**Kick-off: battery walking toy robot**

We need a battery walking toy robot for a retail chain's Christmas range. The chain resets our price every year. This is a cheap product, so cost counts in every choice, yet it must look rich on the shelf. Volume is 100,000 a year.

It is an armoured humanoid for children from three years. A press on the front of its head starts it. It walks forward, turns round, swings its arms, talks and lights up. By hand, a child can pose the arms, turn the head and open the chest to see lit guns inside.

Targets:

- It fits a carton 260 mm wide, 210 mm deep and 470 mm high inside, with the legs stopped anywhere in their stride.
- It weighs no more than 1.25 kg with its cells.
- It runs at 6 V from ordinary AA cells.
- On a hard floor and fresh cells it walks at 60 mm/s or more, and turns a full circle within 20 s.
- Standing still and facing up a 10 degree slope, it stays up. On a level floor, the starting press must not knock it over.
- The left arm carries a gun and a shield of 30 g each, which will be drawn later to suit. It stays where the child puts it, even held out level.
- Children will hold the legs while it runs. Nothing may break.
- It must pass EN 71-1 and IEC 62115. Gaps that open and close as it walks must not admit a 5 mm rod.

We are toy moulders with our own assembly line. The toolroom builds moulds with two slides at most. The line's screwdrivers are set for one size of tapping screw, and leads are soldered by hand at separate benches, away from the final line.

## Design

**Keeping both feet on the floor**

I aim for about 420 mm of height and 1.1 kg, say 1130 g or 11.1 N. The centre of mass will be some 194 mm up.

A robot that lifts each foot must first move its weight over the other one. With feet 80 mm apart that is up to 40 mm sideways, a lean of up to 12 degrees at every step, and a shield on one arm would upset it. Driven wheels in fixed feet would be safe, but that is skating. So both feet stay down and the legs swing in opposition. Rollers under the soles run forward and lock backward: the foot that is pushed back stays put, and the body moves on.

A foot fixed to its leg would tip with it. At 9 degrees, one of two axles 111 mm apart would hang 17 mm up. Each leg is therefore a lever with a levelling link 14 mm ahead of it and another 14 mm behind, all 152 mm from hip to ankle. The weight stands on the links, and the lever only drives. If the whole weight stands on the heel axle, 68 mm from the ankle, one link takes 11.1 × 82/28 = 32.5 N. The foot's middle lies 14.7 mm outside the gear case's boss, so the 4 mm link pin bends at about 76 MPa, which steel bears easily.

A crank of 6 mm throw works in a slot 38 mm above the hip. That gives a swing of ±9 degrees and a stride of 2 × 152 × 6/38 = 48 mm. Each axle has a 26-tooth ratchet, so a 16 mm roller locks within 50.3/26 = 1.9 mm. At 50 rpm the robot covers 2 × (48 − 1.9) × 50/60 = 77 mm/s.

**From the motor to the legs**

A size 130 toy motor is the cheapest source of power. At 50 rpm on the crank it should turn at about 7,000 rpm, so I need 139:1. A worm would save gears, but it slides along its whole tooth and commonly wastes half the power. I use a crown gear of 32 teeth on a pinion of 8, then spur stages of 10:32, 10:32 and 10:34. The motor stands upright, ahead of the cells, in a case that is 27 mm deep round it. Acetal meets nylon at every mesh, and the three middle gears run on plain 2 mm steel pins.

The walk needs about 0.06 N m at the crank. When a child holds the legs, something must give before the motor stalls, so the last gear drives through face teeth under a spring. Compressed by 4.7 mm at 2.7 N/mm, it presses with 13 N. I expect it to slip at 0.15 N m, against a stall of 0.17 N m on cells at 1.2 V; both are estimates to test. At mid-stroke a slipping clutch puts 0.15/0.006 = 25 N on the crank pin and up to 25 × 44/152 = 7 N at the ankle. Near the ends of the swing the crank has more leverage, so that is where a held leg must be tested.

Levers and links are glass-filled nylon. Pins with collars, axles and the crank shaft are headed from steel wire, which at this volume costs far less than turning.

**Turning round**

Driving each leg separately would need a second 139:1 train. Instead a small gearmotor in the right foot turns a rubber-tyred wheel, 12.5 mm in radius and 3.5 mm off centre. Its axis is 11.5 mm up. Parked, the wheel clears the floor by 2.5 mm; turned over, it lifts the foot by 4.5 mm and draws it back. The robot then pivots on the left foot's locked outer rollers. Lifting half the weight asks 5.5 N × 3.5 mm = 0.019 N m, and the tyre's drag, at a friction of 0.8, up to 5.5 N × 0.8 × 16 mm = 0.07 N m, against a peak of 0.12 N m.

I estimate 18 degrees for each turn of the wheel, so 20 turns at 90 rpm take 13 s. A cam and a leaf switch tell the voice chip when the wheel is parked. The price is that the robot turns only to its right.

**Arms, chest and head**

A pin at the top of each lever moves a fork on the shoulder, so each arm swings against its leg. If arm and fork were one piece, posing the arm would force the gears. A 15 degree friction cone joins them under a 36 N spring, and should slip near 0.3 N m. The fork is 52 mm long, so posing puts at most 0.3/0.052 = 6 N on the lever's pin. Held level, the gun and shield need 0.07 N m, and about 0.1 with the arm itself.

The chest has two doors. A stop at the hinge would act at 3 mm while a child pushes at 38 mm, thirteen times the leverage. So each door folds back through 188 degrees until its lens lands on the chest. The bent right forearm has to be swung aside first.

A lug stops the head at 30 degrees either way, so the four wires through the neck cannot wind up. Rubber rings hold head and doors where they are put.

The head button takes about 0.2 N for its spring and 0.6 N for the switch. With the heel axle 43 mm back, as far as the toe's is ahead, a press 394 mm up would tip the robot at 11.1 × 43/394 = 1.2 N, which is too close. So the heel runs 25 mm further back, with its axle at 68 mm, and the robot tips at 11.1 × 68/394 = 1.9 N.

**Shells, wires and the line**

At 100,000 a year every shell is injection moulded in ABS. Walls are 2 mm, or 1.6 mm on thighs and shins, which carry none of the weight. Shells split into halves that open straight; only cross holes need slides, never more than two. The small silver, bronze and gold trim is made apart and glued on, because painting small plates costs less than masking a torso.

The same 2.6 × 8 tapping screw goes in 59 places. The one exception is the battery cover's M3, which runs in a brass insert and is kept with the cover by a rubber ring.

Four AA cells lie side by side in the back. Each plus contact stands between shoulders that only a plus pip can pass, so a reversed cell makes no contact. Each motor has its own resettable fuse. The board's six sockets all differ, so nobody on the line can swap two plugs. Three leads run down the right leg in moulded forks.

The gearbox is closed first, then the legs are built on their soles and hung on its pins. This unit is laid into the torso's back and screwed down. Shoulders and head follow, the leads are plugged in, and the chest closes over all. The straps, barrels and arms go on after that, then the cells and their cover. For service, the torso opens with five screws once arms and shoulder straps are off; the straps are glued, so that is factory work.

**Against the brief**

- Carton: met. It is 232 mm wide against 260, and 419 mm high against 470; the feet span about 159 + 48 = 207 mm at full stride, which leaves 3 mm.
- Mass: not shown yet. The estimate of 1130 g leaves 120 g, less than a tenth; every piece, lead and board part must be added up before the moulds are ordered.
- 6 V from AA cells: met, 4 × 1.5 V in series.
- Walking speed: 77 mm/s by calculation; the motor's speed under load is to be tested.
- Full circle in 20 s: 13 s estimated, to be tested. Floor grip decides it, and the gearmotor must keep up 60 rpm under load.
- Slope: 194 × tan 10° = 34 mm against a heel axle 68 mm back. That holds only if the centre of mass is less than 34 mm behind the ankles; to be tested.
- Starting press: 0.8 N against 1.9 N on a level floor, with the centre of mass over the ankles; to be tested. Whether children press harder than that is to be tried. If they do, the heels must grow, and the buyer be asked for a deeper carton.
- Posed left arm: met on paper, 0.1 N m against 0.3; friction to be tested.
- Held legs: to be tested. First the load on crank pin and lever near the ends of the swing must be worked out, and the motor's heat on cells below 1.2 × 0.15/0.17 = 1.06 V, where it stalls before the clutch slips.
- 5 mm rod: the foot's neck is round about the ankle to keep that gap small. All the moving gaps are to be probed. One fails already: beside the parked turning wheel the sole's window gapes 15.4 − 7.5 = 7.9 mm, and it closes to about 1 mm as the wheel turns. This stays open until the wheel has a guard.
- EN 71-1 and IEC 62115: to be tested, above all the pull on glued trim.
- Two slides: met; levers and doors need the most, two each. One tapping screw: met, beside the cover's M3.
- Soldering off the final line: met; leads end in plugs, and the cell contacts are soldered in the back beforehand.
- Cost: not costed; moulds, bought parts and line time must be priced before we quote.

The part I trust least is the motor's pinion. Its rim is only 0.57 mm thick under the teeth, so it takes a light press on a knurled shaft. That it neither slips with the legs held nor splits in storage is to be tested.

design.py (build123d, millimetres) builds the pieces and their assembly, and ends with product, the parts list, where each made piece names the folder of its shop programs. Part 1 of 4:

FILE: design.py
"""Battery walking toy robot. The left side is +x; shells keep the robot's own origin, on the floor between the ankles."""

import math
from bisect import bisect
from functools import cache
from itertools import accumulate

from build123d import *


# Outlines are lists of corners (u, v) or (u, v, radius).
def rect(u0, u1, v0, v1, r=0):
    return [(u0, v0, r), (u1, v0, r), (u1, v1, r), (u0, v1, r)]


def flipped(outline):
    return [(-p[0], *p[1:]) for p in reversed(outline)]


def whole(half):
    """A symmetric outline from its half at u > 0."""
    return [*half, *flipped(half)]


def polar(r, degrees):
    return r * math.cos(math.radians(degrees)), r * math.sin(math.radians(degrees))


def strip(a, b, width, r=0):
    """The outline of a bar from a to b."""
    du, dv = polar(width / 2, math.degrees(math.atan2(b[1] - a[1], b[0] - a[0])) + 90)
    return [(a[0] - du, a[1] - dv, r), (b[0] - du, b[1] - dv, r), (b[0] + du, b[1] + dv, r), (a[0] + du, a[1] + dv, r)]


def dot(at, d):
    return rect(at[0] - d / 2, at[0] + d / 2, at[1] - d / 2, at[1] + d / 2, d / 2)


# Mouldings and their screws
WALL = 2
LEG_WALL = 1.6  # thighs and shins are covers, and carry no load
RIB = 1.4
DRAFT = 1  # degrees
PIN_DRAFT = 0.6  # on bosses, ribs and bores
SHUT_DRAFT = 3  # on the edges of openings, where the mould's halves shut on each other
CORNER_R, BLOCK_R, ROOT_R = 1, 0.8, 0.5  # inside corners: between walls, in the blocks of torso and shin, at the roots of ribs and bosses
PLAY = 0.2  # between mouldings that move
RUN = 0.15  # running bores over steel pins
KNURL_FIT = 0.08  # a bore under its pin's size; the knurl's crests stand 0.15 over the pin
ABS_FIT = 0.985  # of the pin's size, where the thin pins would crack ABS with that much
GLUE = 0.04  # bond line under the trim
FAR = 70  # longer than any boss
SCREW_D, SCREW_L, SCREW_HEAD, SCREW_HEAD_H = 2.6, 8, 4.9, 2.16  # pan-head tapping screw 2.6 x 8
PILOT_D, POST_D, CLEAR_D = 2.1, 5.4, 2.9
WELL_D, WELL_BOSS_D, WELL_FLOOR, SOCKET = 5.6, 8.4, 1.8, 1.5  # the post's tip enters a socket in the well's end
PEG_D, PEG_L = 3, 3

# Main axes
HIP_Z, ANKLE_Z, SHOULDER_Z = 184, 32, 304
LEVER_X, FOOT_X = 36.5, 40
CRANK_RISE, CRANK_THROW = 38, 6
CRANK_Z = HIP_Z + CRANK_RISE
LINK_Y = 14  # a levelling link stands this far behind the lever, and one as far ahead
LINKS = (LINK_Y, -LINK_Y)
ROCKER_RISE = 68  # the lever's top pin over the hip

CRANK_ANGLE = 14  # the left crank pin, from the top toward the back
NECK_TURN = -12
LEFT_ARM_BACK, RIGHT_ARM_BACK = 4, 5

# Leg lever and levelling links. The weight stands on both links and keeps their play closed; the lever only drives
LEVER_W, LEVER_T, LEVER_WEB, LEVER_DEEP, FLANGE_T = 13, 4, 1.6, 10, 1.6
LEVER_FLANGES = (ANKLE_Z + 2, HIP_Z + 16)
LEVER_POCKETS = [(39, 83), (93, 105), (145, 159), (169, 177), (191, 206), (238, 247)]
SLOT_W, SLOT_HALF = 16, 9  # the lever is wider beside the crank pin's slot
HIP_PIN_D, LINK_PIN_D, ANKLE_PIN_D, CRANK_PIN_D, ROCKER_PIN_D = 6, 4, 4, 7, 4
HIP_HUB = (27, 49)  # from x, to x
ANKLE_HUB_L, HUB_WALL = 20, 1.8
LINK_X, LINK_W, LINK_DEEP = 44.5, 5.5, 6
SHIN_BOSS_Y = 14  # the lever's cross bosses end here
POST_FLOAT = 0.5  # the thigh's upper post locates it; the lower one may lie so far up or down in its slot
WIRE_SLOT, LEVER_CLIPS = 1.1, (60, 156)  # leads of 1 mm are pushed into these forks

# Thigh: rows of z, x0, x1, y0, y1 and fullness
THIGH = [(115, 17.5, 61, -20.4, 20.4, (3.6, 3)), (140, 16.5, 61.5, -21, 21, (3.6, 3)), (162, 15, 61.5, -22, 22, (3.6, 3)),
         (178, 14, 61.5, -23, 23, (3.6, 3)), (207, 14, 61.5, -23, 23, (3.6, 3))]
THIGH_TOP, THIGH_CORE_ENDS = (22, "z"), rect(-24, 24, THIGH[0][0], THIGH[-1][0] + 1)
THIGH_LINES, THIGH_BAND, THIGH_STRIP = (157, 173, 189), 7, 2.6
THIGH_SCREWS = [("X", (0, z), LEVER_X - LEVER_T / 2 - WELL_FLOOR - SOCKET, 1) for z in (124, 164)]
THIGH_WINDOW = rect(-LINK_Y - 5.2, LINK_Y + 5.2, HIP_Z - 7.6, HIP_Z + 7.6, 4)  # for the hip and link pins
DISC_X, DISC_D, DISC_H = 62, 33, 4.2
DISC_ROD_W, DISC_KNOB_D, DISC_KNOB_Z, INNER_KNOB_X = 5, 13, 134, 14.2
DISC_PEGS = [(0, DISC_KNOB_Z), (0, 155)]

# Shin
SHIN = [(45, 13.8, 65.7, -43.1, 37.5, (4.6, 3.2)), (64, 12.5, 66.5, -42, 42, (5, 3.2)), (80, 11, 67, -40, 45, (5.2, 3.2)), (96, 10, 67, -35, 44, (5.2, 3.2)),
        (112, 9.5, 67.5, -30, 38, (5, 3.4)), (126.5, 10, 67.5, -26.7, 30.2, (4.6, 3.6))]
SHIN_RIM = 124.5  # the top rim at the seam; it rises toward the knee
KNEE = [(z, 13.5, 61.5, -46, 46, 2.3) for z in (98, 131, 164)]
KNEE_ENDS = dict(start=(31, "dome"), end=(31, "dome"))
THIGH_WAY = [(7, 5), (8, -12), (27, -22.8), (50, -22.8), (68, -13), (69, 5)]  # the knee cap ends here, seen from above
SHIN_BAND, SHIN_RIB_Z, SHIN_RIB_PITCH, SHIN_RIB_W = (68, 81), 48, 10, 2.6
CALF_BANDS = [(68, 81), (88, 97), (103, 112)]
SHIN_BLOCK, SHIN_BLOCK_Y = rect(55, 78, 89, 105, 2.5), 17
SHIN_BLOCK_PLAN, SHIN_BAR = [(45, -20), (71, -20), (81, -10), (81, 10), (71, 20), (45, 20)], rect(60, 75, 109, 111.5)
KNEE_SPOT_Z, KNEE_SPOT_D, KNEE_LINE_Z = 124, 19, 122
KNEE_TAB_W, KNEE_TABS = 5, [(129.5, 136), (126.4, 128), (123.2, 124.8)]
SHIN_SEAT = SHIN_BOSS_Y + WELL_FLOOR
SHIN_FRONT_SCREWS = [("Y", (LEVER_X, z), -SHIN_SEAT, 1) for z in (88, 140)]
SHIN_BACK_SCREWS = [("Y", (LEVER_X, z), SHIN_SEAT, -1) for z in (88, 110)]
SHIN_BOSSES = sorted({at[1] for _, at, _, _ in SHIN_FRONT_SCREWS + SHIN_BACK_SCREWS})

# Foot, about its own centre line. Its neck is round about the ankle, so that the gap to the shin stays under 5 mm and admits no finger
SOLE_Z = (2.5, 5)
FOOT = [(SOLE_Z[1], -35.5, 35.5, -76, 81, (4.5, 2.5)), (14, -35, 35, -75, 80, (4.5, 2.5)), (22, -33.5, 33.5, -71, 74, (4.3, 2.5)),
        (28, -31, 31, -64, 60, (4, 2.6)), (33, -28.5, 28.5, -54, 42.5, (3.6, 2.7)), (37.5, -25.5, 25.5, -42, 37, (4.2, 2.7)),
        (43, -22, 22, -38.8, 34.8, (4.7, 2.8)), (51, -20.5, 20.5, -35.5, 31, (4.7, 2.8))]
FOOT_WIDEST = -12
TOE_STUD, SIDE_STUD = rect(-5, 5, -85, -70.5, 1), strip((25, -45), (35, -50), 11, 1)
FOOT_FLUTES = [((15.5 + 2.2 * k, -40 + 2.6 * k), (18.2 + 2.3 * k, -55 + 3.4 * k)) for k in range(6)] + [((1.3 + 2.4 * k, -64), (1.4 + 2.7 * k, -69 + 0.3 * k)) for k in range(6)]
FOOT_BUMPER, BUMPER_TOP = 2.2, [(-80, 18.6), (-4, 27.6, 420), (85, 20)]  # a bead all round, this far inside the sole's outline; its flat top, by y and z
INSTEP, INSTEP_T, INSTEP_TOP = whole([(15, -63, 1), (11, -35, 1)]), 1.4, 42.5
INSTEP_PITCH, INSTEP_RIB, INSTEP_STUD_Y = 6.5, (-54, -35), -57.3
INSTEP_TEETH, INSTEP_TEETH_Y = [1.8 * k for k in range(-7, 8)], (-62.4, -59.8)
INSTEP_PEGS = [(0, -45), (0, -55)]
SOLE_SCREWS = [("Z", (s * x, y), 5.6, 1) for s in (-1, 1) for x, y in ((12, -60), (23, 24))]
CHEEK_T, TIE_Y, TIE_Z = 2.2, 16.5, 19  # the sole's bearing plates, and the ribs between those of the ankle

# Rollers: the heel axle keeps the robot up on a slope of 10 degrees, and under the press that starts it
AXLE_Y, AXLE_D, AXLE_END_D, AXLE_SEAT_D, AXLE_COLLAR_D, AXLE_L = (-43, 68), 3.5, 2.5, 3.8, 5, 31
ROLLER_D, ROLLER_W, ROLLER_X, TYRE_T, TYRE_BORE = 16, 6, 12, 1.5, 0.97
RATCHET_D, RATCHET_W, RATCHET_TEETH, RATCHET_DEPTH = 12, 4, 26, 0.7
AXLE_Z, AXLE_SHOULDER = ROLLER_D / 2, ROLLER_X - ROLLER_W / 2
AXLE_CHEEK_X, AXLE_CHEEK_TOP = AXLE_SHOULDER - 2 * RUN - CHEEK_T / 2, AXLE_Z + 4.2

# Pawl: a flat leaf with a window. A tooth that turns back pulls on its crossbar and draws it into the root
PAWL_T, PAWL_W, PAWL_TAIL, PAWL_REACH, PAWL_WINDOW, PAWL_BAR, PAWL_PRESS = 0.15, 8.4, 4, 14, 5.6, 2.4, 0.3
CATCH_UP, CATCH_BACK = polar(RATCHET_D / 2 - RATCHET_DEPTH, 2 * 360 / RATCHET_TEETH)  # the root of the second tooth behind the top
PAWL_Z, PAWL_EDGE = AXLE_Z + CATCH_UP - PAWL_PRESS, PAWL_REACH + CATCH_BACK + RUN
PAWL_SCREWS = [("Z", (0, y - PAWL_REACH), PAWL_Z + PAWL_T, -1) for y in AXLE_Y]

# Turning unit. An eccentric wheel beside the right ankle lifts that foot by 4.5 mm and draws it back; the robot leans on the
# left foot's outer rollers, whose ratchets lock, and pivots about 18 degrees at each turn of the wheel. Parked, it is 2.5 mm off the floor.
TURN_Z, TURN_FACE_X = 11.5, -11.2
TURN_R, TURN_ECCENTRIC = 12.5, 3.5  # over the tyre
TURN_CAM, TURN_TREAD = (2, 7.8), (8.7, 13.8)  # from the gearmotor's face
CAM_BASE_R, CAM_NOSE_R, CAM_NOSE = 4, 1.5, 6  # the nose points up when the wheel is parked
N20_W, N20_H, N20_GEARS, N20_CAN, N20_SHAFT, N20_FLAT, N20_SHAFT_L = 12, 10, 9, 15, 3, 2.5, 10
N20_PLATES, TURN_DROP = (1.5, 1), 4  # it slides in through the ankle cheeks this far over its seat
CLAMP_X, CLAMP_Z, CLAMP_SPAN, CLAMP_EDGE = -4.5, TURN_Z + N20_H / 2, 20, 3.4
CLAMP_SCREWS = [("Z", (CLAMP_X, s * CLAMP_SPAN / 2), CLAMP_Z + WALL, -1) for s in (-1, 1)]
SOLE_CLIP = (18, 13)  # a fork that takes the pull of the leads off their tags

# Park switch: a leaf switch as sold, about its screw hole. The cam bends it 3 mm; it makes at 1.2 and may bend 5
PARK_W, PARK_TAIL, PARK_FOOT, PARK_STACK, PARK_H = 5.6, 3.5, 2, (3.5, 8), 6.5
LEAF_W, LEAF_T, LEAF_L, LEAF_Z, LEAF_GAP, LEAF_STROKE = 3, 0.2, (23, 16), 3.1, 0.8, 15  # the stroke in degrees
PARK_TAGS, PARK_TAG_L = [(s * 1.5, sum(PARK_STACK) / 2) for s in (-1, 1)], 3.5
PARK_X, PARK_Y, PARK_Z = TURN_FACE_X - sum(TURN_CAM) / 2, -27, 13
PARK_SCREW = ("Z", (PARK_X, PARK_Y), PARK_Z + PARK_FOOT, -1)
NOSE_OUT, NOSE_UP = -PARK_Y - PARK_STACK[1], TURN_Z + CAM_NOSE - PARK_Z - LEAF_Z  # from the leaf's root
PARK_PRESSED = math.degrees(math.atan2(NOSE_UP, NOSE_OUT) + math.asin((CAM_NOSE_R + LEAF_T / 2) / math.hypot(NOSE_OUT, NOSE_UP)))

# Gear train, 139:1
MODULE, OUTPUT_MODULE, PRESSURE_ANGLE, SHIFT, BACKLASH = 0.5, 0.6, 20, 0.35, 0.1
MOTOR_TEETH, CROWN_TEETH, PINION_TEETH, WHEEL_TEETH, OUTPUT_TEETH = 8, 32, 10, 32, 34
THIRD_Z = CRANK_Z + OUTPUT_MODULE * (PINION_TEETH + OUTPUT_TEETH) / 2
SECOND_Z = THIRD_Z + MODULE * (PINION_TEETH + WHEEL_TEETH) / 2
CROWN_Z = SECOND_Z + MODULE * (PINION_TEETH + WHEEL_TEETH) / 2
MOTOR_X, MOTOR_Z = -6, CROWN_Z + 14.6  # its front face
MOTOR_D, MOTOR_FLATS, MOTOR_L, MOTOR_CAP, MOTOR_SHAFT, MOTOR_SHAFT_L, MOTOR_BOSS = 20.1, 15.1, 25, 5, 2, 9, 6.1  # size 130
MOTOR_KNURL, PINION_BORE = 2.05, 1.97  # over the crests on the motor's shaft; the pinion's rim is thin, and takes a light fit
PINION_L, CROWN_R, CROWN_TIP, CROWN_ROOT = 5, (7.9, 8.9), 1.75, 2.8  # tip and root: from the motor's axis
CROWN_X, SECOND_X, THIRD_X = (-7, -1.8, 2), (-1.5, 1.5, 5.4), (1.8, 4.8, 14)  # each gear's start, step and end
GEAR_PIN_D, GEAR_PIN_L = 2, 32
CLUTCH_X, CLUTCH_R, CLUTCH_TEETH, CLUTCH_TOOTH, CLUTCH_HUB_X = (5.3, 7.3), 7.2, 12, 0.8, -1
OUTPUT_X = (CLUTCH_X[1] + CLUTCH_TOOTH, 13.7)
CRANK_X, CRANK_D, CRANK_HUB_D = (23, 29.6, 33.6), 21, 8.4
SHAFT_D, SHAFT_END_D, SHAFT_SEAT_D, SHAFT_L = 5, 4.5, 5.3, 2 * (CRANK_X[2] - WALL)
SHAFT_FLAT = 1.5  # from the axis; one flat at each end sets the cranks half a turn apart
# 13 N, and 15 N on the teeth's tips: it slips at 0.15 N m. The motor stalls at 0.23 on new cells, and at 0.17 on cells of 1.2 V.
CLUTCH_SPRING = dict(wire=0.8, outer=8, active_coils=4, free_length=14, fitted_length=CRANK_X[0] - OUTPUT_X[1])

# Gear case
CASE_X, CASE_Y, CASE_FOOT_X = 17, 13.5, 9.3
CASE_TOP = MOTOR_Z + MOTOR_L + 0.1 + WALL
CASE = rect(-CASE_Y, CASE_Y, CRANK_Z - CASE_Y, CASE_TOP, 3.5)
CASE_FOOT = [(-7, CRANK_Z - 6), (-7, HIP_Z + 9), (-LINK_Y - 5.5, HIP_Z + 5.8, 4), (-LINK_Y - 5.5, HIP_Z - 5.8, 4),
             (LINK_Y + 5.5, HIP_Z - 5.8, 4), (LINK_Y + 5.5, HIP_Z + 6, 4), (9, CRANK_Z - 6)]
CASE_SCREWS = [("X", at, WELL_FLOOR + SOCKET, -1) for at in ((-15.5, 288), (-15.5, 238), (-9.4, 199))]
EAR_Y, EAR_X, EAR_Z = (6.4, 9), 21.5, (232, 277)
EAR_SCREWS = [("Y", (s * EAR_X, z), EAR_Y[0], 1) for s in (-1, 1) for z in EAR_Z]
CASE_PINS = [(0, HIP_PIN_D), *[(y, LINK_PIN_D) for y in LINKS]]
CRANK_BOSS_D, CRANK_BOSS_X, CASE_SADDLE_X = CRANK_HUB_D + 2 * WALL, CRANK_X[1] - PLAY, 27.8  # both torso halves grip the bosses
PIN_LAND, PIN_COLLAR, COLLAR_T = 2.8, 3, 1.5  # a collar, so much wider than its pin, stops on the case's left half
PIN_SEAT_X = HIP_HUB[0] - PLAY - COLLAR_T
CLIP_D, CLIP_T, CLIP_X, CLIP_SPARE = 15.3, 1.3, 58, 3.5  # the clip lies in a cup of the thigh; the pin reaches so far past it
HIP_PIN_L, LINK_PIN_L, ANKLE_PIN_L = 2 * (CLIP_X + PLAY + CLIP_T + CLIP_SPARE), 2 * HIP_HUB[1], 25

# Shoulder barrel: profile of radius and x
BARREL = [(4, 62.5), (12, 62.6), (25.5, 63.8), (25.5, 69.2), (28.5, 69.8), (28.5, 87), (24, 96), (23.5, 104), (21.8, 109), (21.3, 111), (13, 112.4), (12, 115.2), (4, 116)]
BARREL_COVES = (2, 4, 9, 11)  # the corners of that outline that are rounded inside
BARREL_CROWN = [(22.8, 92), (28.5, 87), (26, 96.5), (25.6, 103), (22.8, 106)]
BARREL_SLOTS, BARREL_SLOT_X = [(-21.5, -17), (17, 21.5)], (89, 108)  # heights over the axis
BARREL_PADS, BARREL_PAD_X = [(4, 9), (-3.5, 1.5), (-11, -6)], (72, 82)
ARM_X, ARM_W = 85, 27
SLEEVE, SLEEVE_Y = [(65, SHOULDER_Z - 10), (68, SHOULDER_Z - 32), (102, SHOULDER_Z - 32), (103.5, SHOULDER_Z - 10)], 19.5
ARM_PIN_Z, ARM_TOP = SHOULDER_Z - 11, SHOULDER_Z - 3
BARREL_SCREWS = [("Y", (ARM_X, SHOULDER_Z + 14), WELL_FLOOR, -1), ("Y", (ARM_X, ARM_PIN_Z), -11, -1)]  # the second one's boss pins the arm

# Hub, rocker and friction cone
JOURNAL_D, JOURNAL_X, KEY_W, KEY_X, SPIGOT_D, SPIGOT_X = 22, 59.4, 26, (65.4, 67.6), 6.4, 44.2
BARREL_CORE_ENDS = rect(JOURNAL_X + 0.6, BARREL[-1][1], SLEEVE[1][1] - 2, SHOULDER_Z + 29.5)  # where the cores of a barrel's openings end
CONE_D, CONE_L, CONE_ANGLE, CONE_WEAR = 21.6, 4, 15, 0.6
ROCKER_X, ROCKER_D, ROCKER_FLOOR, FORK_W, ROCKER_PIN_X = (40, 42.8), 26.4, 2.2, 11, 45.6
SADDLE_X, SADDLE_HALF = (36, 45), 18  # the rocker's drum runs in two ribs of the torso, and the hub in its wall
DRUM_X, THRUST_X, THRUST_D = SADDLE_X[0] - 1.2, SADDLE_X[0] + 1.1, 30
SPRING_SEAT_X = JOURNAL_X - CONE_L - CONE_WEAR - ROCKER_FLOOR
SHOULDER_SPRING = dict(wire=1, outer=9, active_coils=4, free_length=15.8, fitted_length=SPRING_SEAT_X - SPIGOT_X)  # 36 N: the arm slips at 0.3 N m; held level with gun and shield it needs 0.09
WASHER_D, WASHER_HOLE, WASHER_T = 9, 3.2, 0.8  # ISO 7093 M3

# Left arm, straight
LEFT_ARM = [(164, 70.5, 98, -17, 16, 3), (182, 70, 98, -17, 16, 3), (191, 71.5, 97.5, -15.5, 15, 3), (198, 74, 97, -13, 13, 3), (210, 73.5, 97, -14.5, 14.5, 3.2),
            (228, 72.5, 97.5, -16, 16, 3.4), (238, 73, 98, -14.5, 14.5, 3.6), (256, 72, 98.5, -13.5, 13.5, 4.5), (271, 71.5, 98.5, -13.5, 13.5, 4.5), (ARM_TOP, 71.5, 98.5, -13.5, 13.5, 4.5)]
FIST_END = (11, "dome")
GUN_SOCKET = rect(-20, -7, 174, 184)  # y and z; it is 9 wide
CUFF_Z, ELBOW_Z, ELBOW_D = (226, 233), 246, 15
ARM_PLATES = {1: rect(-20, -8.5, 239, 270), -1: rect(-20, -6, 237, 248)}  # on the front of the outer and the inner half
SLEEVE_PAD, SLEEVE_PAD_H = rect(-7, 7, SLEEVE[1][1], SLEEVE[1][1] + 2 * WALL), 0.3  # the arm leans on it inside the barrel, so that the fist hangs clear of the hip disc
LEFT_ARM_SCREWS = [("X", (0, z), ARM_X - WELL_FLOOR, 1) for z in (206, 262)]
FITTING_X, FITTING_Y = 98.8, 8
FITTING_BLOCKS = [(174, 186, 7), (184, 199, 9.5), (197, 206, 2.6), (204, 220, 4.5), (218, 233, 5.5)]  # from z, to z, height
FITTING_PEGS = [(0, 191), (0, 225)]

# Right arm, bent: rows of reach, x0, x1, z0, z1 and fullness
FOREARM_Z = SHOULDER_Z - 59
FOREARM = [(-25, -103, -69.5, 231, 258, 3), (-3, -104, -70, 230, 259, 3), (13, -110, -72.5, 229, 259, 3), (26, -108, -78.5, 231, 258, 3),
           (37, -106, -82, 235, 256, 3), (47, -109, -82, 234, 257, 3.4), (65, -108.5, -83, 235, 256, 3.4)]
FOREARM_ENDS = dict(start=(16, "dome"), end=(9, "dome"))
FOREARM_SCREWS = [("Z", at, FOREARM_Z + WELL_FLOOR, -1) for at in ((-88, -25), (-92, -45))]
FINGERS, FINGER_W = (-103.5, -98, -92.5, -87), 4.6
FOREARM_PAD = rect(-118, -102.5, -33, -9, 4)
FIST_SOCKET, FIST_SOCKET_D, FIST_SOCKET_Z = (-95, -58), 4.6, FOREARM_Z + 3

# Helmet
HELMET = [(334, -26, 26, -30.5, 26, 2.5), (350, -31.5, 31.5, -33, 33, 2.6), (365, -34.5, 34.5, -33, 37, 2.5), (380, -35.5, 35.5, -34, 39, 2.4), (415, -35.5, 35.5, -34, 39, 2.3)]
HELMET_ENDS = dict(start=(6, "dome"), end=(27, "dome"))
BROW = [(375.5, -31.5, 31.5, -36, 36, 2.9), (378, -32.5, 32.5, -37.8, 37.8, 2.9), (381, -33, 33, -38.2, 38.2, 2.9), (384, -32.5, 32.5, -36, 36, 2.9), (388, -31, 31, -31.5, 31.5, 2.9)]
CREST_Y = -36
CREST_FACE, CREST_MIDDLE, CREST_TAIL = (whole(half) for half in ([(7.3, 385), (11.5, 399), (7.3, 413)], [(8.5, 383), (13, 399), (8, 419)], [(7, 385), (10.5, 399), (7, 418.4)]))
CREST_TAIL_Y, CREST_RIM = 22, 1.7
CREST_VENTS, CREST_VENT_Z = (-4.4, -2.2, 0, 2.2, 4.4), (404, 408)
PATCH = [(14.5, 402), (16, 392), (28, 396.5), (21.5, 405)]
CROWN_RING = [(11, 405.3), (15.5, 406.3), (19.5, 411), (18.3, 412), (14.7, 407.7), (11, 406.8)]
TEMPLE_BAND = [(9, 386), (25, 388), (34.5, 391.5), (34.5, 394), (25, 390.5), (9, 388.8)]
PATCH_BARS = [strip(*ends, 0.9) for ends in (((15.8, 400.4), (19.2, 401.8)), ((16.4, 396.3), (19.3, 397.4)), ((17, 393.6), (20, 394.7)), ((20.8, 402.6), (22, 395.6)),
                                             ((22.6, 401.3), (24.8, 398.6)), ((23.4, 396.3), (26, 397.2)))]
TEMPLE_BLOCKS = [*[rect(x, x + 3.6, 387.4 + (x - 12) / 8, 390.4 + (x - 12) / 8) for x in (12, 17, 22)], [(28.5, 388.5), (32, 390), (31.5, 396), (28.5, 393.5)]]
VISOR = whole([(4.5, 366.3), (6.5, 364), (18, 366), (24, 375.3)])
VISOR_RIDGE, VISOR_RIBS = rect(-2.2, 2.2, 366.8, 374.8), range(4, 22, 2)
MOUTH = whole([(2.2, 344), (6.5, 341), (14, 348), (16, 356)])
CHEEK_GUARD = [(5, 361.5), (19, 363), (25.5, 367.5), (31.5, 374), (30, 375), (24, 369), (18.5, 365), (5, 363.2)]
CHIN_GUARD = [(0.2, 341.8), (6.5, 338.2), (16, 346), (18.5, 356), (16.8, 356), (14.7, 347.6), (6.5, 340.3), (2, 343.3), (0.2, 343.3)]
PANE_BACK, PANE_FRONT, PANE_RIM = 3.3, 0.7, 1.3  # depths under the helmet's face, and the rim behind its window
LIPS = [(350.3, 9.5, 2.3), (347, 7, 2.1)]  # height, half width, radius
NOSE, NOSE_TIP, NOSE_Y = whole([(5.6, 356.3), (3.8, 366)]), whole([(3.6, 357), (1.4, 361)]), (-32, -39)
CHEEK_X, CHEEK_RIBS, CHEEK_SLOT = (21.5, 28), range(346, 363, 3), rect(19.2, 22.4, 354.4, 356.2, 0.8)
JAW_LUGS = [rect(29.5, 33.8, 348, 353.5), rect(31.5, 35.2, 354.5, 360)]
EAR_AT, EAR_PAD_X, EAR_D, EAR_WIDEST, EAR_TIP, EAR_PEG = (0, 380.5), 36.2, 29, 41, 406, 8
EAR_CORE_ENDS = rect(-EAR_PAD_X - 0.9, EAR_PAD_X + 0.9, EAR_AT[1] - EAR_PEG, EAR_AT[1] + EAR_PEG)  # the cores of the peg holes end at the crowns of the pads
EAR_RIVETS = (-60, -15, 30, 150, 195, 240)  # degrees round the rim
HELMET_SCREWS = [("Y", (s * x, z), -6, -1) for s in (-1, 1) for x, z in ((20, 391), (22.5, 356))]

# Neck, hidden below the collar
COLLAR_Z, NECK_R, NECK_JOURNAL, NECK_RANGE = (321.4, 326), 17.5, 14.5, 30
RING_D, RING_CORD, RING_Z = 26, 2, 323.7
FLANGE_Z = (COLLAR_Z[0] - 2.2, COLLAR_Z[0] - PLAY)
NECK_LUG_W, NECK_LUG_Y = 8, -21

# Button and head board
BUTTON_Z, BUTTON_W, BUTTON_H, BUTTON_Y, BUTTON_TRAVEL = 394, 9.4, 10.4, -41, 1.5
BOARD_T = 1.6
HEAD_BOARD_Y, HEAD_BOARD_W, HEAD_BOARD_Z, VISOR_LAMP_Z = -22, 22, (364, 400), 370
HEAD_BOARD_SCREWS, HEAD_POST_Y = [("Y", (s * 7, 381), HEAD_BOARD_Y + BOARD_T, -1) for s in (-1, 1)], -36.3
TACT_W, TACT_H, TACT_BODY, TACT_KNOB, TACT_TRAVEL, TACT_LEGS = 6, 5, 3.5, 3.5, 0.25, (6.5, 4.5)
BUTTON_WALL = 1.5
PAD_D, PAD_H, PAD_STEM, PAD_SQUEEZE = 3.6, 2, 2, 0.4  # a rubber tip takes the stroke that is left after the click
PLUNGER_Y = HEAD_BOARD_Y - TACT_H - BUTTON_TRAVEL + TACT_TRAVEL + PAD_SQUEEZE - PAD_H
BUTTON_SPRING = dict(wire=0.3, outer=5, active_coils=12, free_length=16.5, fitted_length=HEAD_BOARD_Y - TACT_BODY - BUTTON_Y - BUTTON_WALL)

# Torso
TRUNK = [(172, -48, 48, -33, 32, 3.6), (206, -49, 49, -33, 32, 3.6), (226, -49, 49, -33, 33, 3.8), (240, -48, 48, -32, 33, 3.8), (256, -50, 50, -32, 34, 3.8),
         (276, -55, 55, -31, 34, 3.3), (298, -55, 55, -31, 34, 3), (322, -55, 55, -31, 34, 3)]
TRUNK_ENDS = dict(start=(22, "y"), end=(14, "y"))
CHEST_Y = 30  # the shoulder blocks' faces
SHOULDER_SIDE = whole([(22, 272), (CHEST_Y, 280), (CHEST_Y, 319, 4), (24, 329.5, 10), (11, 335.5, 20), (0.5, 336)])
SHOULDER_FRONT = [(33.5, 262), (42, 262), (62, 283), (62, 331, 3), (57.5, 340), (33.5, 340)]
SHOULDER_PLAN = [(28, -34), (53, -34), (64, -20), (64, 20), (53, 34), (28, 34)]
COLLAR = [(32, 309), (24.5, COLLAR_Z[1] - 0.8), (NECK_R + 0.5, COLLAR_Z[1])]
COLLAR_LIP, COLLAR_BARS, COLLAR_BLOCK = whole([(19, 312), (29, 322)]), (315.4, 317.6), rect(21.5, 26.5, 320, 326)
COLLAR_WING, WING_Y = [(21, 312), (36, 312), (36, 328), (30, 332), (25, 332), (21, 326)], (-13, 27)  # each side of the neck
POD, POD_Y = whole([(15, 231), (33, 249), (33, 253.5), (42.5, 254), (42.5, 294), (39, 296), (39, 304.5), (28.5, 313)]), -34.5
CHEST_WINDOW = whole([(13, 238), (28.5, 254), (28.5, 301), (23, 306)])
WAIST_BLOCK, WAIST_Y, WAIST_RIBS = [(40, 210), (52, 210), (54, 222), (53.5, 248), (49, 257), (40, 257)], 17, (224, 232, 240)
POUCH, POUCH_Y, BELT_LINE = rect(40, 49.5, 219.5, 238.5), -25, rect(16, 42, 234.4, 235.8)
CROTCH, CROTCH_Y = whole([(6.5, 167.5), (10, 184)]), 19
LEG_OPENING = [(11.5, 150), (70, 150), (70, 208.8), (46.3, 208.8), (37.2, 196), (21.4, 185.1), (11.5, 180)]
BORE_ENDS = (66, COLLAR_Z[1] + 2)  # the bores for the arms run out to this x, the neck's to this z
TORSO_SCREWS = [("Y", (s * x, z), seat, -1) for s in (-1, 1) for x, z, seat in ((53, 323, -4), (47.5, 228, WELL_FLOOR))] + [("Y", (0, 172.5), WELL_FLOOR + SOCKET, -1)]

# Trim
STRAP_X, STRAP_Y, STRAP_T, TONGUE_END, TONGUE_T = (35, 59), 20, 1.6, 323.5, 2.8
TONGUE = [(37, -40), (45.5, -40), (48, -18), (48, 18), (45.5, 40), (37, 40), (35.4, 18), (35.4, -18)]
STRAP_TAB, STRAP_RIVETS = rect(38, 45, -1.5, 1.5), [(x, s * 27.3) for x in (38.7, 43.8) for s in (-1, 1)]
CHEST_PANEL, PANEL_T, PANEL_PEGS = [(35, 317.5), (35, 310), (39.5, 305.5), (43, 295), (43, 283), (55.3, 290), (55.3, 317.5)], 1.6, [(48, 311), (50, 294)]
PANEL_EYE, PANEL_WING = (50.3, 310.5), [(47, 312.5), (42, 312, 2), (38.5, 307.5), (47, 308.5)]
RELIEF_X, RELIEF_H = 54, 0.7
LEFT_RELIEF = [((51, 303), 4), ((47.8, 289), 1.8)], [rect(48, RELIEF_X, 297.5, 299.8), rect(50.5, 52.5, 290.5, 298), *[rect(x, x + 1.1, 300, 304.5) for x in (42.4, 44.4, 46.4)]]
RIGHT_RELIEF = [((47.5, 303), 4), *[((RELIEF_X - 1, z), 2.4) for z in (293, 298.5)]], [rect(x, x + 1.1, 290, 298) for x in (44.3, 46.3, 48.3)]
BUCKLE, BUCKLE_T, BUCKLE_PEGS = whole([(14.5, 196), (20, 209), (19, 217), (9, 229)]), 3.2, [(0, 203), (0, 222)]
BUCKLE_LINES, BUCKLE_STUDS = (-12, -4, 4, 12), (201, 212.5, 224)
BELT_PLATE, BELT_T, BELT_PEGS = [(12.5, 228.5), (21, 218.8), (36, 222.5), (36, 231.5)], 2, [(22, 225), (31, 226.5)]
BELT_STUDS, BELT_RIBS = [(19.8, 226.6), (21.6, 222.3)], [rect(x, x + 1.2, 220.8 + (x - 25) / 4, 229.3 + (x - 25) / 8) for x in (25, 27.6, 30.2, 32.8)]
NOZZLE_AT, NOZZLE_D, NOZZLE_Y, NOZZLE_END = (34, 204.5), 8.6, -35, (21, 197.5)
NOZZLE_PEGS, NOZZLE_RIBS = [(33, 204), (24.5, 199.4)], [1 + 1.9 * k for k in range(5)]  # the ribs, from the strip's end

# Doors
DOOR_AXIS, DOOR_BACK, DOOR_RIM, DOOR_PIN_D, DOOR_PIN_L, DOOR_KNURL = (38.5, -38), -35, 1.6, 2, 36, 6
DOOR = [(0.4, 232), (14.5, 232), (31.5, 250), (31.5, 255), (35, 255), (35, 293.5), (37.2, 294), (37.2, 303), (27, 311), (0.4, 311)]
KNUCKLES, KNUCKLE_R = ((255, 263), (285, 293)), DOOR_BACK - DOOR_AXIS[1]
LENS, LENS_H = [(3, 250.5), (23.5, 252), (24.5, 293.5), (35, 294.8), (35, 301.8), (26, 308.5), (3, 308.5)], 3.4
LENS_GATE, GATE_RELIEF = (LENS[0][0], 280), (5, 0.8)  # the lens is gated under its foot, and the door's ledge has a pocket there: its length and depth
DOOR_FIELDS = [[(2.4, 234), (13.7, 234), (27.5, 249.3), (2.4, 248)], [(25.5, 257), (29, 257), (32.6, 272, 40), (29, 285), (26, 285)]]
FIELD_DEEP, HATCH_PITCH, DOOR_RIVETS = 0.8, 2.8, [(4.4, 236), (12.6, 236), (4.4, 246), (23, 247.2), (27.5, 259), (27.8, 283)]
DOOR_ARC = [(30.8, 255.2), (36.4, 272, 48), (29.2, 291), (28, 290.6), (35.1, 272, 46.8), (29.6, 255.6)]
STOP_OUT, STOP_BACK = RELIEF_X - DOOR_AXIS[0], -CHEST_Y - PANEL_T - RELIEF_H - DOOR_AXIS[1]  # a door folds right back, and its lens lands on the chest panel
DOOR_OPEN = 180 + math.degrees(math.atan2(STOP_BACK, STOP_OUT) - math.asin(LENS_H / math.hypot(STOP_OUT, STOP_BACK)))
DOOR_RING_CORD, DOOR_RING_GAP = 1.5, 1.2  # a squeezed O-ring on the pin holds the door
HINGE_Z, HINGE_TENON = (KNUCKLES[0][1] + DOOR_RING_GAP, KNUCKLES[1][0]), rect(DOOR_AXIS[0] - 1.6, DOOR_AXIS[0] + 1.6, 267, 281)
PANEL_Y, LAMPS = (-25, -23.2), [(s * 14, 284) for s in (-1, 1)]  # the inner panel
PANEL_SCREWS = [("Y", (s * 35.5, 260), PANEL_Y[1], -1) for s in (-1, 1)]

# Back: battery well, speaker, switch and board
BACK_Y, BACK_PACK = 37, rect(-37, 37, 213, 319, 6)
CELL_D, CELL_L, CELL_PITCH, CELL_Y = 14.3, 50.3, 15.6, 27.3  # AA, IEC LR6
CELL_X = [(k - 1.5) * CELL_PITCH for k in range(4)]
BAY_X, BAY_Z, BAY_Y = 2 * CELL_PITCH - 0.4, (226, 282), 20
CELL_ENDS = [(x, BAY_Z[k % 2], 1 - 2 * (k % 2)) for k, x in enumerate(CELL_X)]  # each cell's minus end: x, the end wall, the way into the well
CONTACT_T, CONTACT_W, CONTACT_H, CONTACT_BAR = 0.4, 5.6, 13.8, 2.8
GUARD_GAP, GUARD_W, GUARD_PROUD = 6.2, 1.6, 0.7  # only a plus pip, 5.5 across and 1 high, reaches a contact between its two shoulders
BAY_CLIPS = [(s * 10, 255) for s in (-1, 1)]  # forks for the leads, between well and gear case
TAG_W, TAG_L, TAG_HOLE, TAG_HOLE_Y, TAG_BEND_R = 3.4, 6.4, 1.2, -4.7, 0.2  # in the flat; the tag is bent over behind the well's floor
TAG_FOLD = WALL - TAG_BEND_R + math.pi / 2 * (TAG_BEND_R + CONTACT_T / 2) - TAG_BEND_R  # what the bend takes of it
CONTACT_TAGS = [(x, BAY_Z[1], -1) for x in (-CELL_PITCH, CELL_PITCH)] + [(x, BAY_Z[0], 1) for x in (CELL_X[0], 0, CELL_X[3])]  # x, the end wall, the way into the well
CELL_SPRING = dict(wire=0.45, outer=5.2, active_coils=4, free_length=9.5, fitted_length=BAY_Z[1] - BAY_Z[0] - 2 * CONTACT_T - CELL_L)
COVER, COVER_TAB_X, COVER_TAB_W, COVER_TOE = rect(-33.5, 33.5, 214, 289, 3), 24, 8, 2.5
COVER_SCREW_D, COVER_SCREW_L, COVER_HEAD, COVER_HEAD_H, INSERT_D, INSERT_L = 3, 10, 5.6, 2.4, 4, 4  # ISO 7045 M3 x 10 in a brass insert
COVER_SCREW = ("Y", (0, 219.2), BACK_Y + WALL - COVER_HEAD_H - 0.1, -1)
CUP_D, CUP_Y = 8.6, COVER_SCREW[2] - COVER_SCREW_L + INSERT_L  # the cover's cup stands on the insert
KEEPER_D, KEEPER_CORD = 2.8, 1  # an O-ring in the cup keeps the screw with the cover
SPEAKER_Z, SPEAKER_D, SPEAKER_H, SPEAKER_SLOTS = 301.5, 28, 5, range(-9, 10, 3)
SPEAKER_Y = BACK_Y - WALL - 1
SWITCH_X, SWITCH_L, SWITCH_W, SWITCH_H, SWITCH_TRAVEL, SWITCH_PITCH, SWITCH_LEVER = 20.5, 12.7, 6.9, 8, 4, 4.7, (4, 3, 4)
BOARD_Y, BOARD_W, BOARD_H, BOARD_HOLE, LAMP_LEADS = BACK_Y - WALL - SWITCH_H - 0.2, 66, 28, 2.8, 2.54
BOARD_SCREWS = [("Y", (s * 28.8, SPEAKER_Z), BOARD_Y - BOARD_T, 1) for s in (-1, 1)]
SOCKETS = {"J1": (27.8, -9), "J2": (-10, 10), "J3": (-27, -10), "J4": (1, 10), "J5": (12, 10), "J6": (-12, -10)}  # from the board's middle
SOCKET_PITCH = {"J1": 2.5, "J5": 1.5, "J6": 1.25}  # JST XH, JST ZH and Molex PicoBlade; the others are JST PH with 2, 3 and 4 pins, so no plug fits another's socket
HEAD_SOCKET_Z = 374.8


def spot(axis, u, v, h):
    """The point at h along an axis; u and v are the two other coordinates in their order."""
    return Vector(*{"X": (h, u, v), "Y": (u, h, v), "Z": (u, v, h)}[axis])


def corners(outline):
    """For each corner (u, v, radius): its place, its radius, and the ways back and on."""
    points = [Vector(p[0], p[1]) for p in outline]
    return [(p, o[2] if len(o) > 2 else 0, (a - p).normalized(), (b - p).normalized())
            for a, p, b, o in zip(points[-1:] + points, points, points[1:] + points[:1], outline)]


def inset(outline, by):
    sense = math.copysign(1, sum(a[0] * b[1] - b[0] * a[1] for a, b in zip(outline, outline[1:] + outline[:1])))
    out = []
    for p, r, back, on in corners(outline):
        turn = sense * on.cross(back).Z
        q = p + (back + on) * (by / turn)
        out.append((q.X, q.Y, max(r - math.copysign(1, turn) * by, 0.2) if r else 0))
    return out


def loop(axis, outline, h):
    ends, edges = [], []
    for p, r, back, on in corners(outline):
        half = math.radians(back.get_angle(on)) / 2
        arc = (p + back * (r / math.tan(half)), p + (back + on).normalized() * (r / math.sin(half) - r), p + on * (r / math.tan(half)))
        ends.append([spot(axis, q.X, q.Y, h) for q in (arc if r else (p,))])
    for this, following in zip(ends, ends[1:] + ends[:1]):
        if len(this) > 1:
            edges.append(Edge.make_three_point_arc(*this))
        if (this[-1] - following[0]).length > 1e-5:
            edges.append(Edge.make_line(this[-1], following[0]))
    return Wire(edges)


def prism(axis, outline, h0, h1, draft=DRAFT):
    """An outline at h0, extruded to h1 and narrowing by the draft."""
    if not draft:
        return Solid.extrude(Face(loop(axis, outline, h0)), spot(axis, 0, 0, h1 - h0))
    end = inset(outline, abs(h1 - h0) * math.tan(math.radians(draft)))
    if any(r for _, _, r in end):
        return Solid.make_loft([loop(axis, outline, h0), loop(axis, end, h1)], ruled=True)
    near, far = ([spot(axis, *p[:2], h) for p in o] for o, h in ((outline, h0), (end, h1)))
    flanks = [(near[k - 1], near[k], far[k], far[k - 1]) for k in range(len(near))]
    return Solid(Shell([Face(Wire.make_polygon(points)) for points in (near, far, *flanks)]))


def turned(axis, at, profile):
    """A closed profile of (radius, h, corner radius), revolved about the axis through at."""
    flat = Face(loop("Y", profile, 0))
    return Plane(spot(axis, *at, 0), x_dir=spot(axis, 0.6, 0.8, 0), z_dir=spot(axis, 0, 0, 1)) * Solid.revolve(flat, 360, Axis.Z)


def post(axis, at, root, tip, d, draft=PIN_DRAFT):
    """A round boss, or the core pin of a hole: d across at its tip, and wider toward its root."""
    return turned(axis, at, [(0, root), (d / 2 + abs(tip - root) * math.tan(math.radians(draft)), root), (d / 2, tip), (0, tip)])


def taper(length):
    return abs(length) * math.tan(math.radians(PIN_DRAFT))


def bore(axis, at, h0, h1, d, land=None, lead=0.3):
    """A bore with a lead-in at both mouths. It is d wide along its land (from, to; all of it if left out), and drafted from there."""
    a, b = land or (h0 + lead, h1 - lead)
    wall = [(d / 2 + taper(max(a - h, h - b, 0)), h) for h in sorted({h0 + lead, a, b, h1 - lead})]
    return turned(axis, at, [(0, h0 - lead), (wall[0][0] + 2 * lead, h0 - lead), *wall, (wall[-1][0] + 2 * lead, h1 + lead), (0, h1 + lead)])


def knob(axis, at, root, tip, d, edge):
    """A low round boss with a rounded edge."""
    return turned(axis, at, [(0, root), (d / 2, root), (d / 2 - abs(tip - root) * math.tan(math.radians(DRAFT)), tip, edge), (0, tip)])


def both_hands(solids):
    return [hand for solid in solids for hand in (solid, solid.mirror(Plane.YZ))]


def joined(first, *others):
    return first.fuse(*others) if others else first


def common(shape, *others):
    """The solids that a shape shares with each of the others."""
    return [solid for other in others for solid in (shape & other).solids()]


def coved(room, axis, way, r=CORNER_R):
    """A room with all its edges rounded, but for those of its mouth; its floor lies along way."""
    mouth = room.faces().sort_by(Axis((0, 0, 0), spot(axis, 0, 0, way)))[0].edges()
    return room.fillet(r, [edge for edge in creases(room) if edge not in mouth])


def creases(solid):
    """The edges at which a solid's faces meet at an angle."""
    normals = {}
    for face in solid.faces():
        for edge in face.edges():
            normals.setdefault(edge, []).append(face.normal_at(edge @ 0.5))
    return [edge for edge in solid.edges() if normals[edge][0].get_angle(normals[edge][-1]) > 20]


def on_level(part, axis, level):
    """The edges that lie in a plane across an axis."""
    return [edge for edge in part.edges() if all(abs((edge @ t).dot(spot(axis, 0, 0, 1)) - level) < 1e-3 for t in (0, 0.5, 1))]


def beyond(axis, level, way):
    """All that lies past a level."""
    return prism(axis, rect(-500, 500, -500, 500), level, level + way * 500, 0)


# A screw is (axis, (u, v), seat, way): its head bears at seat, and it points along way.
def well_boss(screw, length=FAR):
    axis, at, seat, way = screw
    return post(axis, at, seat - way * length, seat + way * (WELL_FLOOR + SOCKET), WELL_BOSS_D)


def well(screw):
    """The sunk seat, the hole for the shank and the socket for the post."""
    axis, at, seat, way = screw
    mouth = WELL_D / 2 + taper(FAR)
    profile = [(0, -FAR), (mouth, -FAR), (WELL_D / 2, 0), (CLEAR_D / 2, 0), (CLEAR_D / 2, WELL_FLOOR), (WELL_D / 2, WELL_FLOOR), (WELL_D / 2 + 0.1, WELL_FLOOR + SOCKET + 0.1), (0, WELL_FLOOR + SOCKET + 0.1)]
    return turned(axis, at, [(r, seat + way * h) for r, h in profile])


def well_pin(screw):
    """The part of a well that the cavity half forms, out to the middle of its wall."""
    axis, at, seat, way = screw
    return post(axis, at, seat - way * FAR, seat + way * WELL_FLOOR / 2, (WELL_D + WELL_BOSS_D) / 2)


def screw_post(screw, length=FAR, grip=WELL_FLOOR):
    axis, at, seat, way = screw
    return post(axis, at, seat + way * (grip + length), seat + way * grip, POST_D)


def pilot(screw, depth=7.5, grip=WELL_FLOOR):
    axis, at, seat, way = screw
    profile = [(0, -0.05), (PILOT_D / 2 + 0.3, -0.05), (PILOT_D / 2 + taper(3), 0.4), (PILOT_D / 2 + taper(3) - taper(depth), depth), (0, depth)]
    return turned(axis, at, [(r, seat + way * (grip + h)) for r, h in profile])


def inside(room, axis, parting, side, features):
    """Bosses and ribs, ending in the wall of a half shell; they may stand out past its parting."""
    return common(room.fuse(beyond(axis, parting - side * 0.5, -side)), *features)


def section(x, y0, y1, z0, z1, n, mid, slope, side):
    """The outline across X at x: y0 to y1 wide at height mid, z0 to z1 high. n: 2 an ellipse, 3 full, 6 nearly square. Both halves lean in from mid by slope, the draft."""
    y, half, edges = (y0 + y1) / 2, (y1 - y0) / 2, []
    for high, power in zip((z1 - mid, z0 - mid), n):
        lean = min(slope * abs(high), 0.6 * half)
        turns = [k * math.pi / 200 for k in range(201)]
        rise = [abs(math.sin(t)) ** (2 / power) if 0 < k < 200 else 0 for k, t in enumerate(turns)]
        fine = [(x, y + (half - lean * r) * math.copysign(abs(math.cos(t)) ** (2 / power), math.cos(t)), mid + high * r) for t, r in zip(turns, rise)]
        run = [0, *accumulate(map(math.dist, fine, fine[1:]))]
        spots = [(bisect(run, s := run[-1] * k / 12) - 1, s) for k in range(1, 12)]
        between = [tuple(a + (b - a) * (s - run[i]) / (run[i + 1] - run[i]) for a, b in zip(fine[i], fine[i + 1])) for i, s in spots]
        ways = [Vector(0, -lean, way * high).normalized() * (run[-1] / 12) for way in (1, -1)]
        edges.append(Edge.make_spline([Vector(p) for p in (fine[0], *between, fine[-1])], ways, parameters=list(range(13)), scale=False))
    return Wire([edges[side < 0], Edge.make_line((x, y0, mid), (x, y1, mid))] if side else edges)

def rounded(s, depth, how):
    """Rows that close the end s over depth: a "dome", or a barrel about "y" or "z" (which narrows at its tip, for draft)."""
    x, y0, y1, z0, z1, n, mid = s
    y, out = (y0 + y1) / 2, []
    for f in (0.12, 0.2, 0.3, 0.4, 0.5, 0.6, 0.7, 0.8, 0.87, 0.93, 0.97, 0.99, 1):
        fy, fz = {"dome": (f, f), "y": (1, f), "z": (f, 1 - (1 - f) ** 4 * 1.3)}[how]
        out.append((x + depth * (1 - math.sqrt(1 - f * f)), y + (y0 - y) * fy, y + (y1 - y) * fy, mid + (z0 - mid) * fz, mid + (z1 - mid) * fz, n, mid))
    return out


def even(rows, count=22):
    """Rows at even steps, on curves that pass through the given ones and never overshoot them."""
    flat = [(*r[:5], *(r[5] if isinstance(r[5], tuple) else (r[5], r[5])), r[6]) for r in rows]
    steps = [math.hypot(b[0] - a[0], max(abs(v - u) for u, v in zip(a[1:5], b[1:5]))) for a, b in zip(flat, flat[1:])]
    rates = [[(v - u) / h for u, v in zip(a, b)] for a, b, h in zip(flat, flat[1:], steps)]
    slopes = [rates[0], *([2 * p * q / (p + q) if p * q > 0 else 0 for p, q in zip(a, b)] for a, b in zip(rates, rates[1:])), rates[-1]]
    out = []
    for i in range(count):
        s, k = i * sum(steps) / (count - 1), 0
        while k < len(steps) - 1 and s > steps[k]:
            s, k = s - steps[k], k + 1
        t, h = s / steps[k], steps[k]
        r = [(1 + 2 * t) * (1 - t) ** 2 * a + t * (1 - t) ** 2 * h * p + t * t * (3 - 2 * t) * b + t * t * (t - 1) * h * q for a, b, p, q in zip(flat[k], flat[k + 1], slopes[k], slopes[k + 1])]
        out.append((*r[:5], (r[5], r[6]), r[7]))
    return out


def laid(rows, wall, start, end):
    """The rows, moved in by a wall and closed at their ends."""
    def slope(k, i):
        a, b = rows[max(k - 1, 0)], rows[min(k + 1, len(rows) - 1)]
        return (b[i] - a[i]) / (b[0] - a[0])

    rows = [(r[0], *(r[i] + wall * math.hypot(1, slope(k, i)) * (1 if i % 2 else -1) for i in range(1, 5)), *r[5:]) for k, r in enumerate(rows)]
    for way, how in ((1, start), (-1, end)):
        first, rest = (rows[0], rows[1:]) if way > 0 else (rows[-1], rows[-2::-1])
        first = (first[0] + way * (wall if how else 0), *first[1:])
        rows = ((rounded(first, way * max(how[0] - wall, 1), how[1]) if how else [first]) + rest)[::way]
    return even(rows)


def body(rows, at, wall=0, side=0, start=None, end=None, draft=1.5):
    """A smooth solid through rows, less a wall (or plus, if negative). side gives the half to one side of mid; with a wall it reaches 1 past."""
    rows = [(*r[:6], r[6] - side * bool(wall)) for r in laid(rows, wall, start, end)]
    near = [(rows[max(k - 1, 0)], rows[min(k + 1, len(rows) - 1)]) for k in range(len(rows))]
    steep = [min(math.hypot(1, max(abs(b[1] - a[1]), abs(b[2] - a[2])) / (b[0] - a[0])), 4) for a, b in near]
    return Solid.make_loft([at * section(*r, math.tan(math.radians(draft)) * s, side) for r, s in zip(rows, steep)])


UPRIGHT_Y = Plane((0, 0, 0), x_dir=(0, 0, 1), z_dir=(0, 1, 0))
UPRIGHT_X = Plane((0, 0, 0), x_dir=(0, 0, 1), z_dir=(1, 0, 0))


def upright(rows, axis, parting, wall=0, side=0, **ends):
    """A body through rows (z, x0, x1, y0, y1, fullness), parted across X or Y."""
    if axis == "Y":
        return body([(*r, parting) for r in rows], UPRIGHT_Y, wall, side, **ends)
    return body([(z, -y1, -y0, x0, x1, n, parting) for z, x0, x1, y0, y1, n in rows], UPRIGHT_X, wall, side, **ends)


def half_prism(axis, outline, parting, face, wall=0, draft=1.5):
    """A drafted block from the parting to a face, or the room in it."""
    way = math.copysign(1, face - parting)
    return prism(axis, inset(outline, wall), parting - way * bool(wall), face - way * wall, draft)


def tapered(axis, outline0, h0, outline1, h1):
    """A block between two outlines of as many corners."""
    return Solid.make_loft([loop(axis, outline0, h0), loop(axis, outline1, h1)], ruled=True)


def both_sides(outline):
    return [outline, flipped(outline)]


def other_hand(part):
    with BuildPart() as piece:
        add(part)
        mirror(about=Plane.YZ, mode=Mode.REPLACE)
    return piece.part


def both_ways(axis, outline, middle, half, draft=DRAFT):
    """A plate that is parted in its middle."""
    return [prism(axis, outline, middle, middle + way * half, draft) for way in (-1, 1)]


def sleeve(at, x0, x1, parting, d):
    """A hub along X that is widest at the parting."""
    grow = taper(max(parting - x0, x1 - parting))
    return turned("X", at, [(0, x0), (d / 2, x0), (d / 2 + grow, parting), (d / 2, x1), (0, x1)])


def shin_pilots(way):
    return [pilot(("Y", (LEVER_X, z), way * SHIN_SEAT, -way), 13) for z in SHIN_BOSSES]


def flanges(half, span, x, deep):
    """The two edges of an H section."""
    return [solid for o in both_sides(rect(half - FLANGE_T, half, *span)) for solid in both_ways("X", o, x, deep / 2)]


def eyes(x, hip_d, ankle_play):
    """At hip and ankle: the hubs, and their bores."""
    ends = (HIP_Z, HIP_HUB, hip_d, RUN), (ANKLE_Z, (FOOT_X - ANKLE_HUB_L / 2, FOOT_X + ANKLE_HUB_L / 2), ANKLE_PIN_D, ankle_play)
    return [sleeve((0, z), *span, x, d + 2 * HUB_WALL) for z, span, d, _ in ends], [bore("X", (0, z), *span, d + play, (x - 2, x + 2)) for z, span, d, play in ends]


def wire_fork(axis, at, root, tip):
    """Two blades with a slot for leads between them; the slot lies across u."""
    u, v = at
    return [prism(axis, rect(u + s * (WIRE_SLOT + RIB) / 2 - RIB / 2, u + s * (WIRE_SLOT + RIB) / 2 + RIB / 2, v - 2, v + 2), root, tip, PIN_DRAFT) for s in (-1, 1)]


def post_slot(z, lead=0.3):
    """A slot along the lever for a post of the thigh, with a lead-in at both mouths."""
    r, land = WELL_D / 2, LEVER_T / 2 - lead
    outline = rect(-r, r, z - r - POST_FLOAT, z + r + POST_FLOAT, r)
    mouths = [prism("X", outline, LEVER_X + way * land, LEVER_X + way * (land + 2 * lead), -45) for way in (-1, 1)]
    return [prism("X", outline, LEVER_X - land, LEVER_X + land, 0), *mouths]


def make_leg_lever():
    half, top, face = LEVER_W / 2, HIP_Z + ROCKER_RISE, LEVER_X + LEVER_T / 2
    slot, clip = (CRANK_PIN_D + 2 * RUN) / 2, -half - WIRE_SLOT
    outline = whole([(half, ANKLE_Z - half, half - 0.5), (half, CRANK_Z - SLOT_HALF - 4), (SLOT_W / 2, CRANK_Z - SLOT_HALF),
                     (SLOT_W / 2, CRANK_Z + SLOT_HALF), (half, CRANK_Z + SLOT_HALF + 4), (half, top + half, half - 0.5)])
    hubs, bores = eyes(LEVER_X, HIP_PIN_D, 2 * RUN)
    with BuildPart() as lever:
        add(both_ways("X", outline, LEVER_X, LEVER_T / 2))
        for way in (-1, 1):
            pockets = [prism("X", rect(FLANGE_T - half, half - FLANGE_T, *span, 1), LEVER_X + way * LEVER_T, LEVER_X + way * LEVER_WEB / 2) for span in LEVER_POCKETS]
            add([coved(pocket, "X", -way, BLOCK_R) for pocket in pockets], mode=Mode.SUBTRACT)
        add(flanges(half, LEVER_FLANGES, LEVER_X, LEVER_DEEP) + hubs)
        add(both_ways("X", rect(1 - half, half - 1, HIP_Z + 1 - half, HIP_Z + half - 1), LEVER_X, LEVER_DEEP / 2))  # ties the hip's hub to both flanges
        add([post("Y", (LEVER_X, z), -SHIN_BOSS_Y, SHIN_BOSS_Y, POST_D, 0) for z in SHIN_BOSSES])
        for z in LEVER_CLIPS:
            add(both_ways("X", rect(clip - RIB, 0.5 - half, z - 2, z + 2), LEVER_X, LEVER_WEB / 2))
            add(prism("X", rect(clip - RIB, clip, z - 2, z + 2), LEVER_X, LEVER_X - LEVER_DEEP / 2))
        add(knob("X", (0, top), face - 1, ROCKER_PIN_X, ROCKER_PIN_D, 0.5))
        add(prism("X", rect(-slot, slot, CRANK_Z - CRANK_THROW - slot - 1, CRANK_Z + CRANK_THROW + slot + 1, slot), LEVER_X - LEVER_T, LEVER_X + LEVER_T, 0), mode=Mode.SUBTRACT)
        add(bores + post_slot(THIGH_SCREWS[0][1][1]) + [bore("X", THIGH_SCREWS[1][1], face - LEVER_T, face, WELL_D)], mode=Mode.SUBTRACT)
        add(shin_pilots(-1) + shin_pilots(1), mode=Mode.SUBTRACT)
    return lever.part


def make_levelling_link():
    half = LINK_W / 2
    hubs, bores = eyes(LINK_X, LINK_PIN_D, RUN)
    with BuildPart() as link:
        add(both_ways("X", rect(-half, half, ANKLE_Z, HIP_Z), LINK_X, LEVER_WEB / 2))
        add(flanges(half, (ANKLE_Z, HIP_Z), LINK_X, LINK_DEEP) + hubs)
        add(bores, mode=Mode.SUBTRACT)
    return link.part


@cache
def thigh_form(wall, side):
    ends = prism("X", rect(-40, 40, THIGH[0][0], HIP_Z + 40), LEVER_X - side * 2, LEVER_X + side * 30, SHUT_DRAFT)  # drafts the lower rim, inside the shin
    return common(upright(THIGH, "X", LEVER_X, wall, side, end=THIGH_TOP), ends)[0]


def thigh_notches(side):
    return [prism("X", rect(-LEVER_W / 2 - PLAY, LEVER_W / 2 + PLAY, HIP_Z, HIP_Z + 30), LEVER_X - side, LEVER_X + side * (LEVER_T / 2 + PLAY)),
            post("Y", SHIN_FRONT_SCREWS[1][1], -30, 30, WELL_BOSS_D + 1, 0)]


def thigh_shell(side):
    """The outer (1) or inner (-1) half with its seam band and lines, and the ways for lever and shin screw."""
    end = LEVER_X + side * 30
    lines = [prism("X", rect(-30, 30, z - 0.8, z + 0.8), LEVER_X, end, PIN_DRAFT) for z in THIGH_LINES]
    band = prism("X", rect(-30, 30, THIGH[0][0] + 2, HIP_Z + 12), LEVER_X, LEVER_X + side * THIGH_BAND)
    with BuildPart() as shell:
        add(thigh_form(0, side))
        add(common(thigh_form(-0.35, side), joined(band, *lines)))
        add(common(thigh_form(-0.65, side), prism("X", rect(-30, 30, SHIN_RIM + 2.5, THIGH_LINES[1] + 3), LEVER_X, LEVER_X + side * THIGH_STRIP)))
        add(thigh_form(LEG_WALL, side), mode=Mode.SUBTRACT)
        add(thigh_notches(side), mode=Mode.SUBTRACT)
    return shell.part


def clip_cup(wall):
    """The recess for the hip clip, or its outside."""
    return post("X", (0, HIP_Z), DISC_X + 1 - wall, CLIP_X - wall, CLIP_D + 1 + 2 * wall)
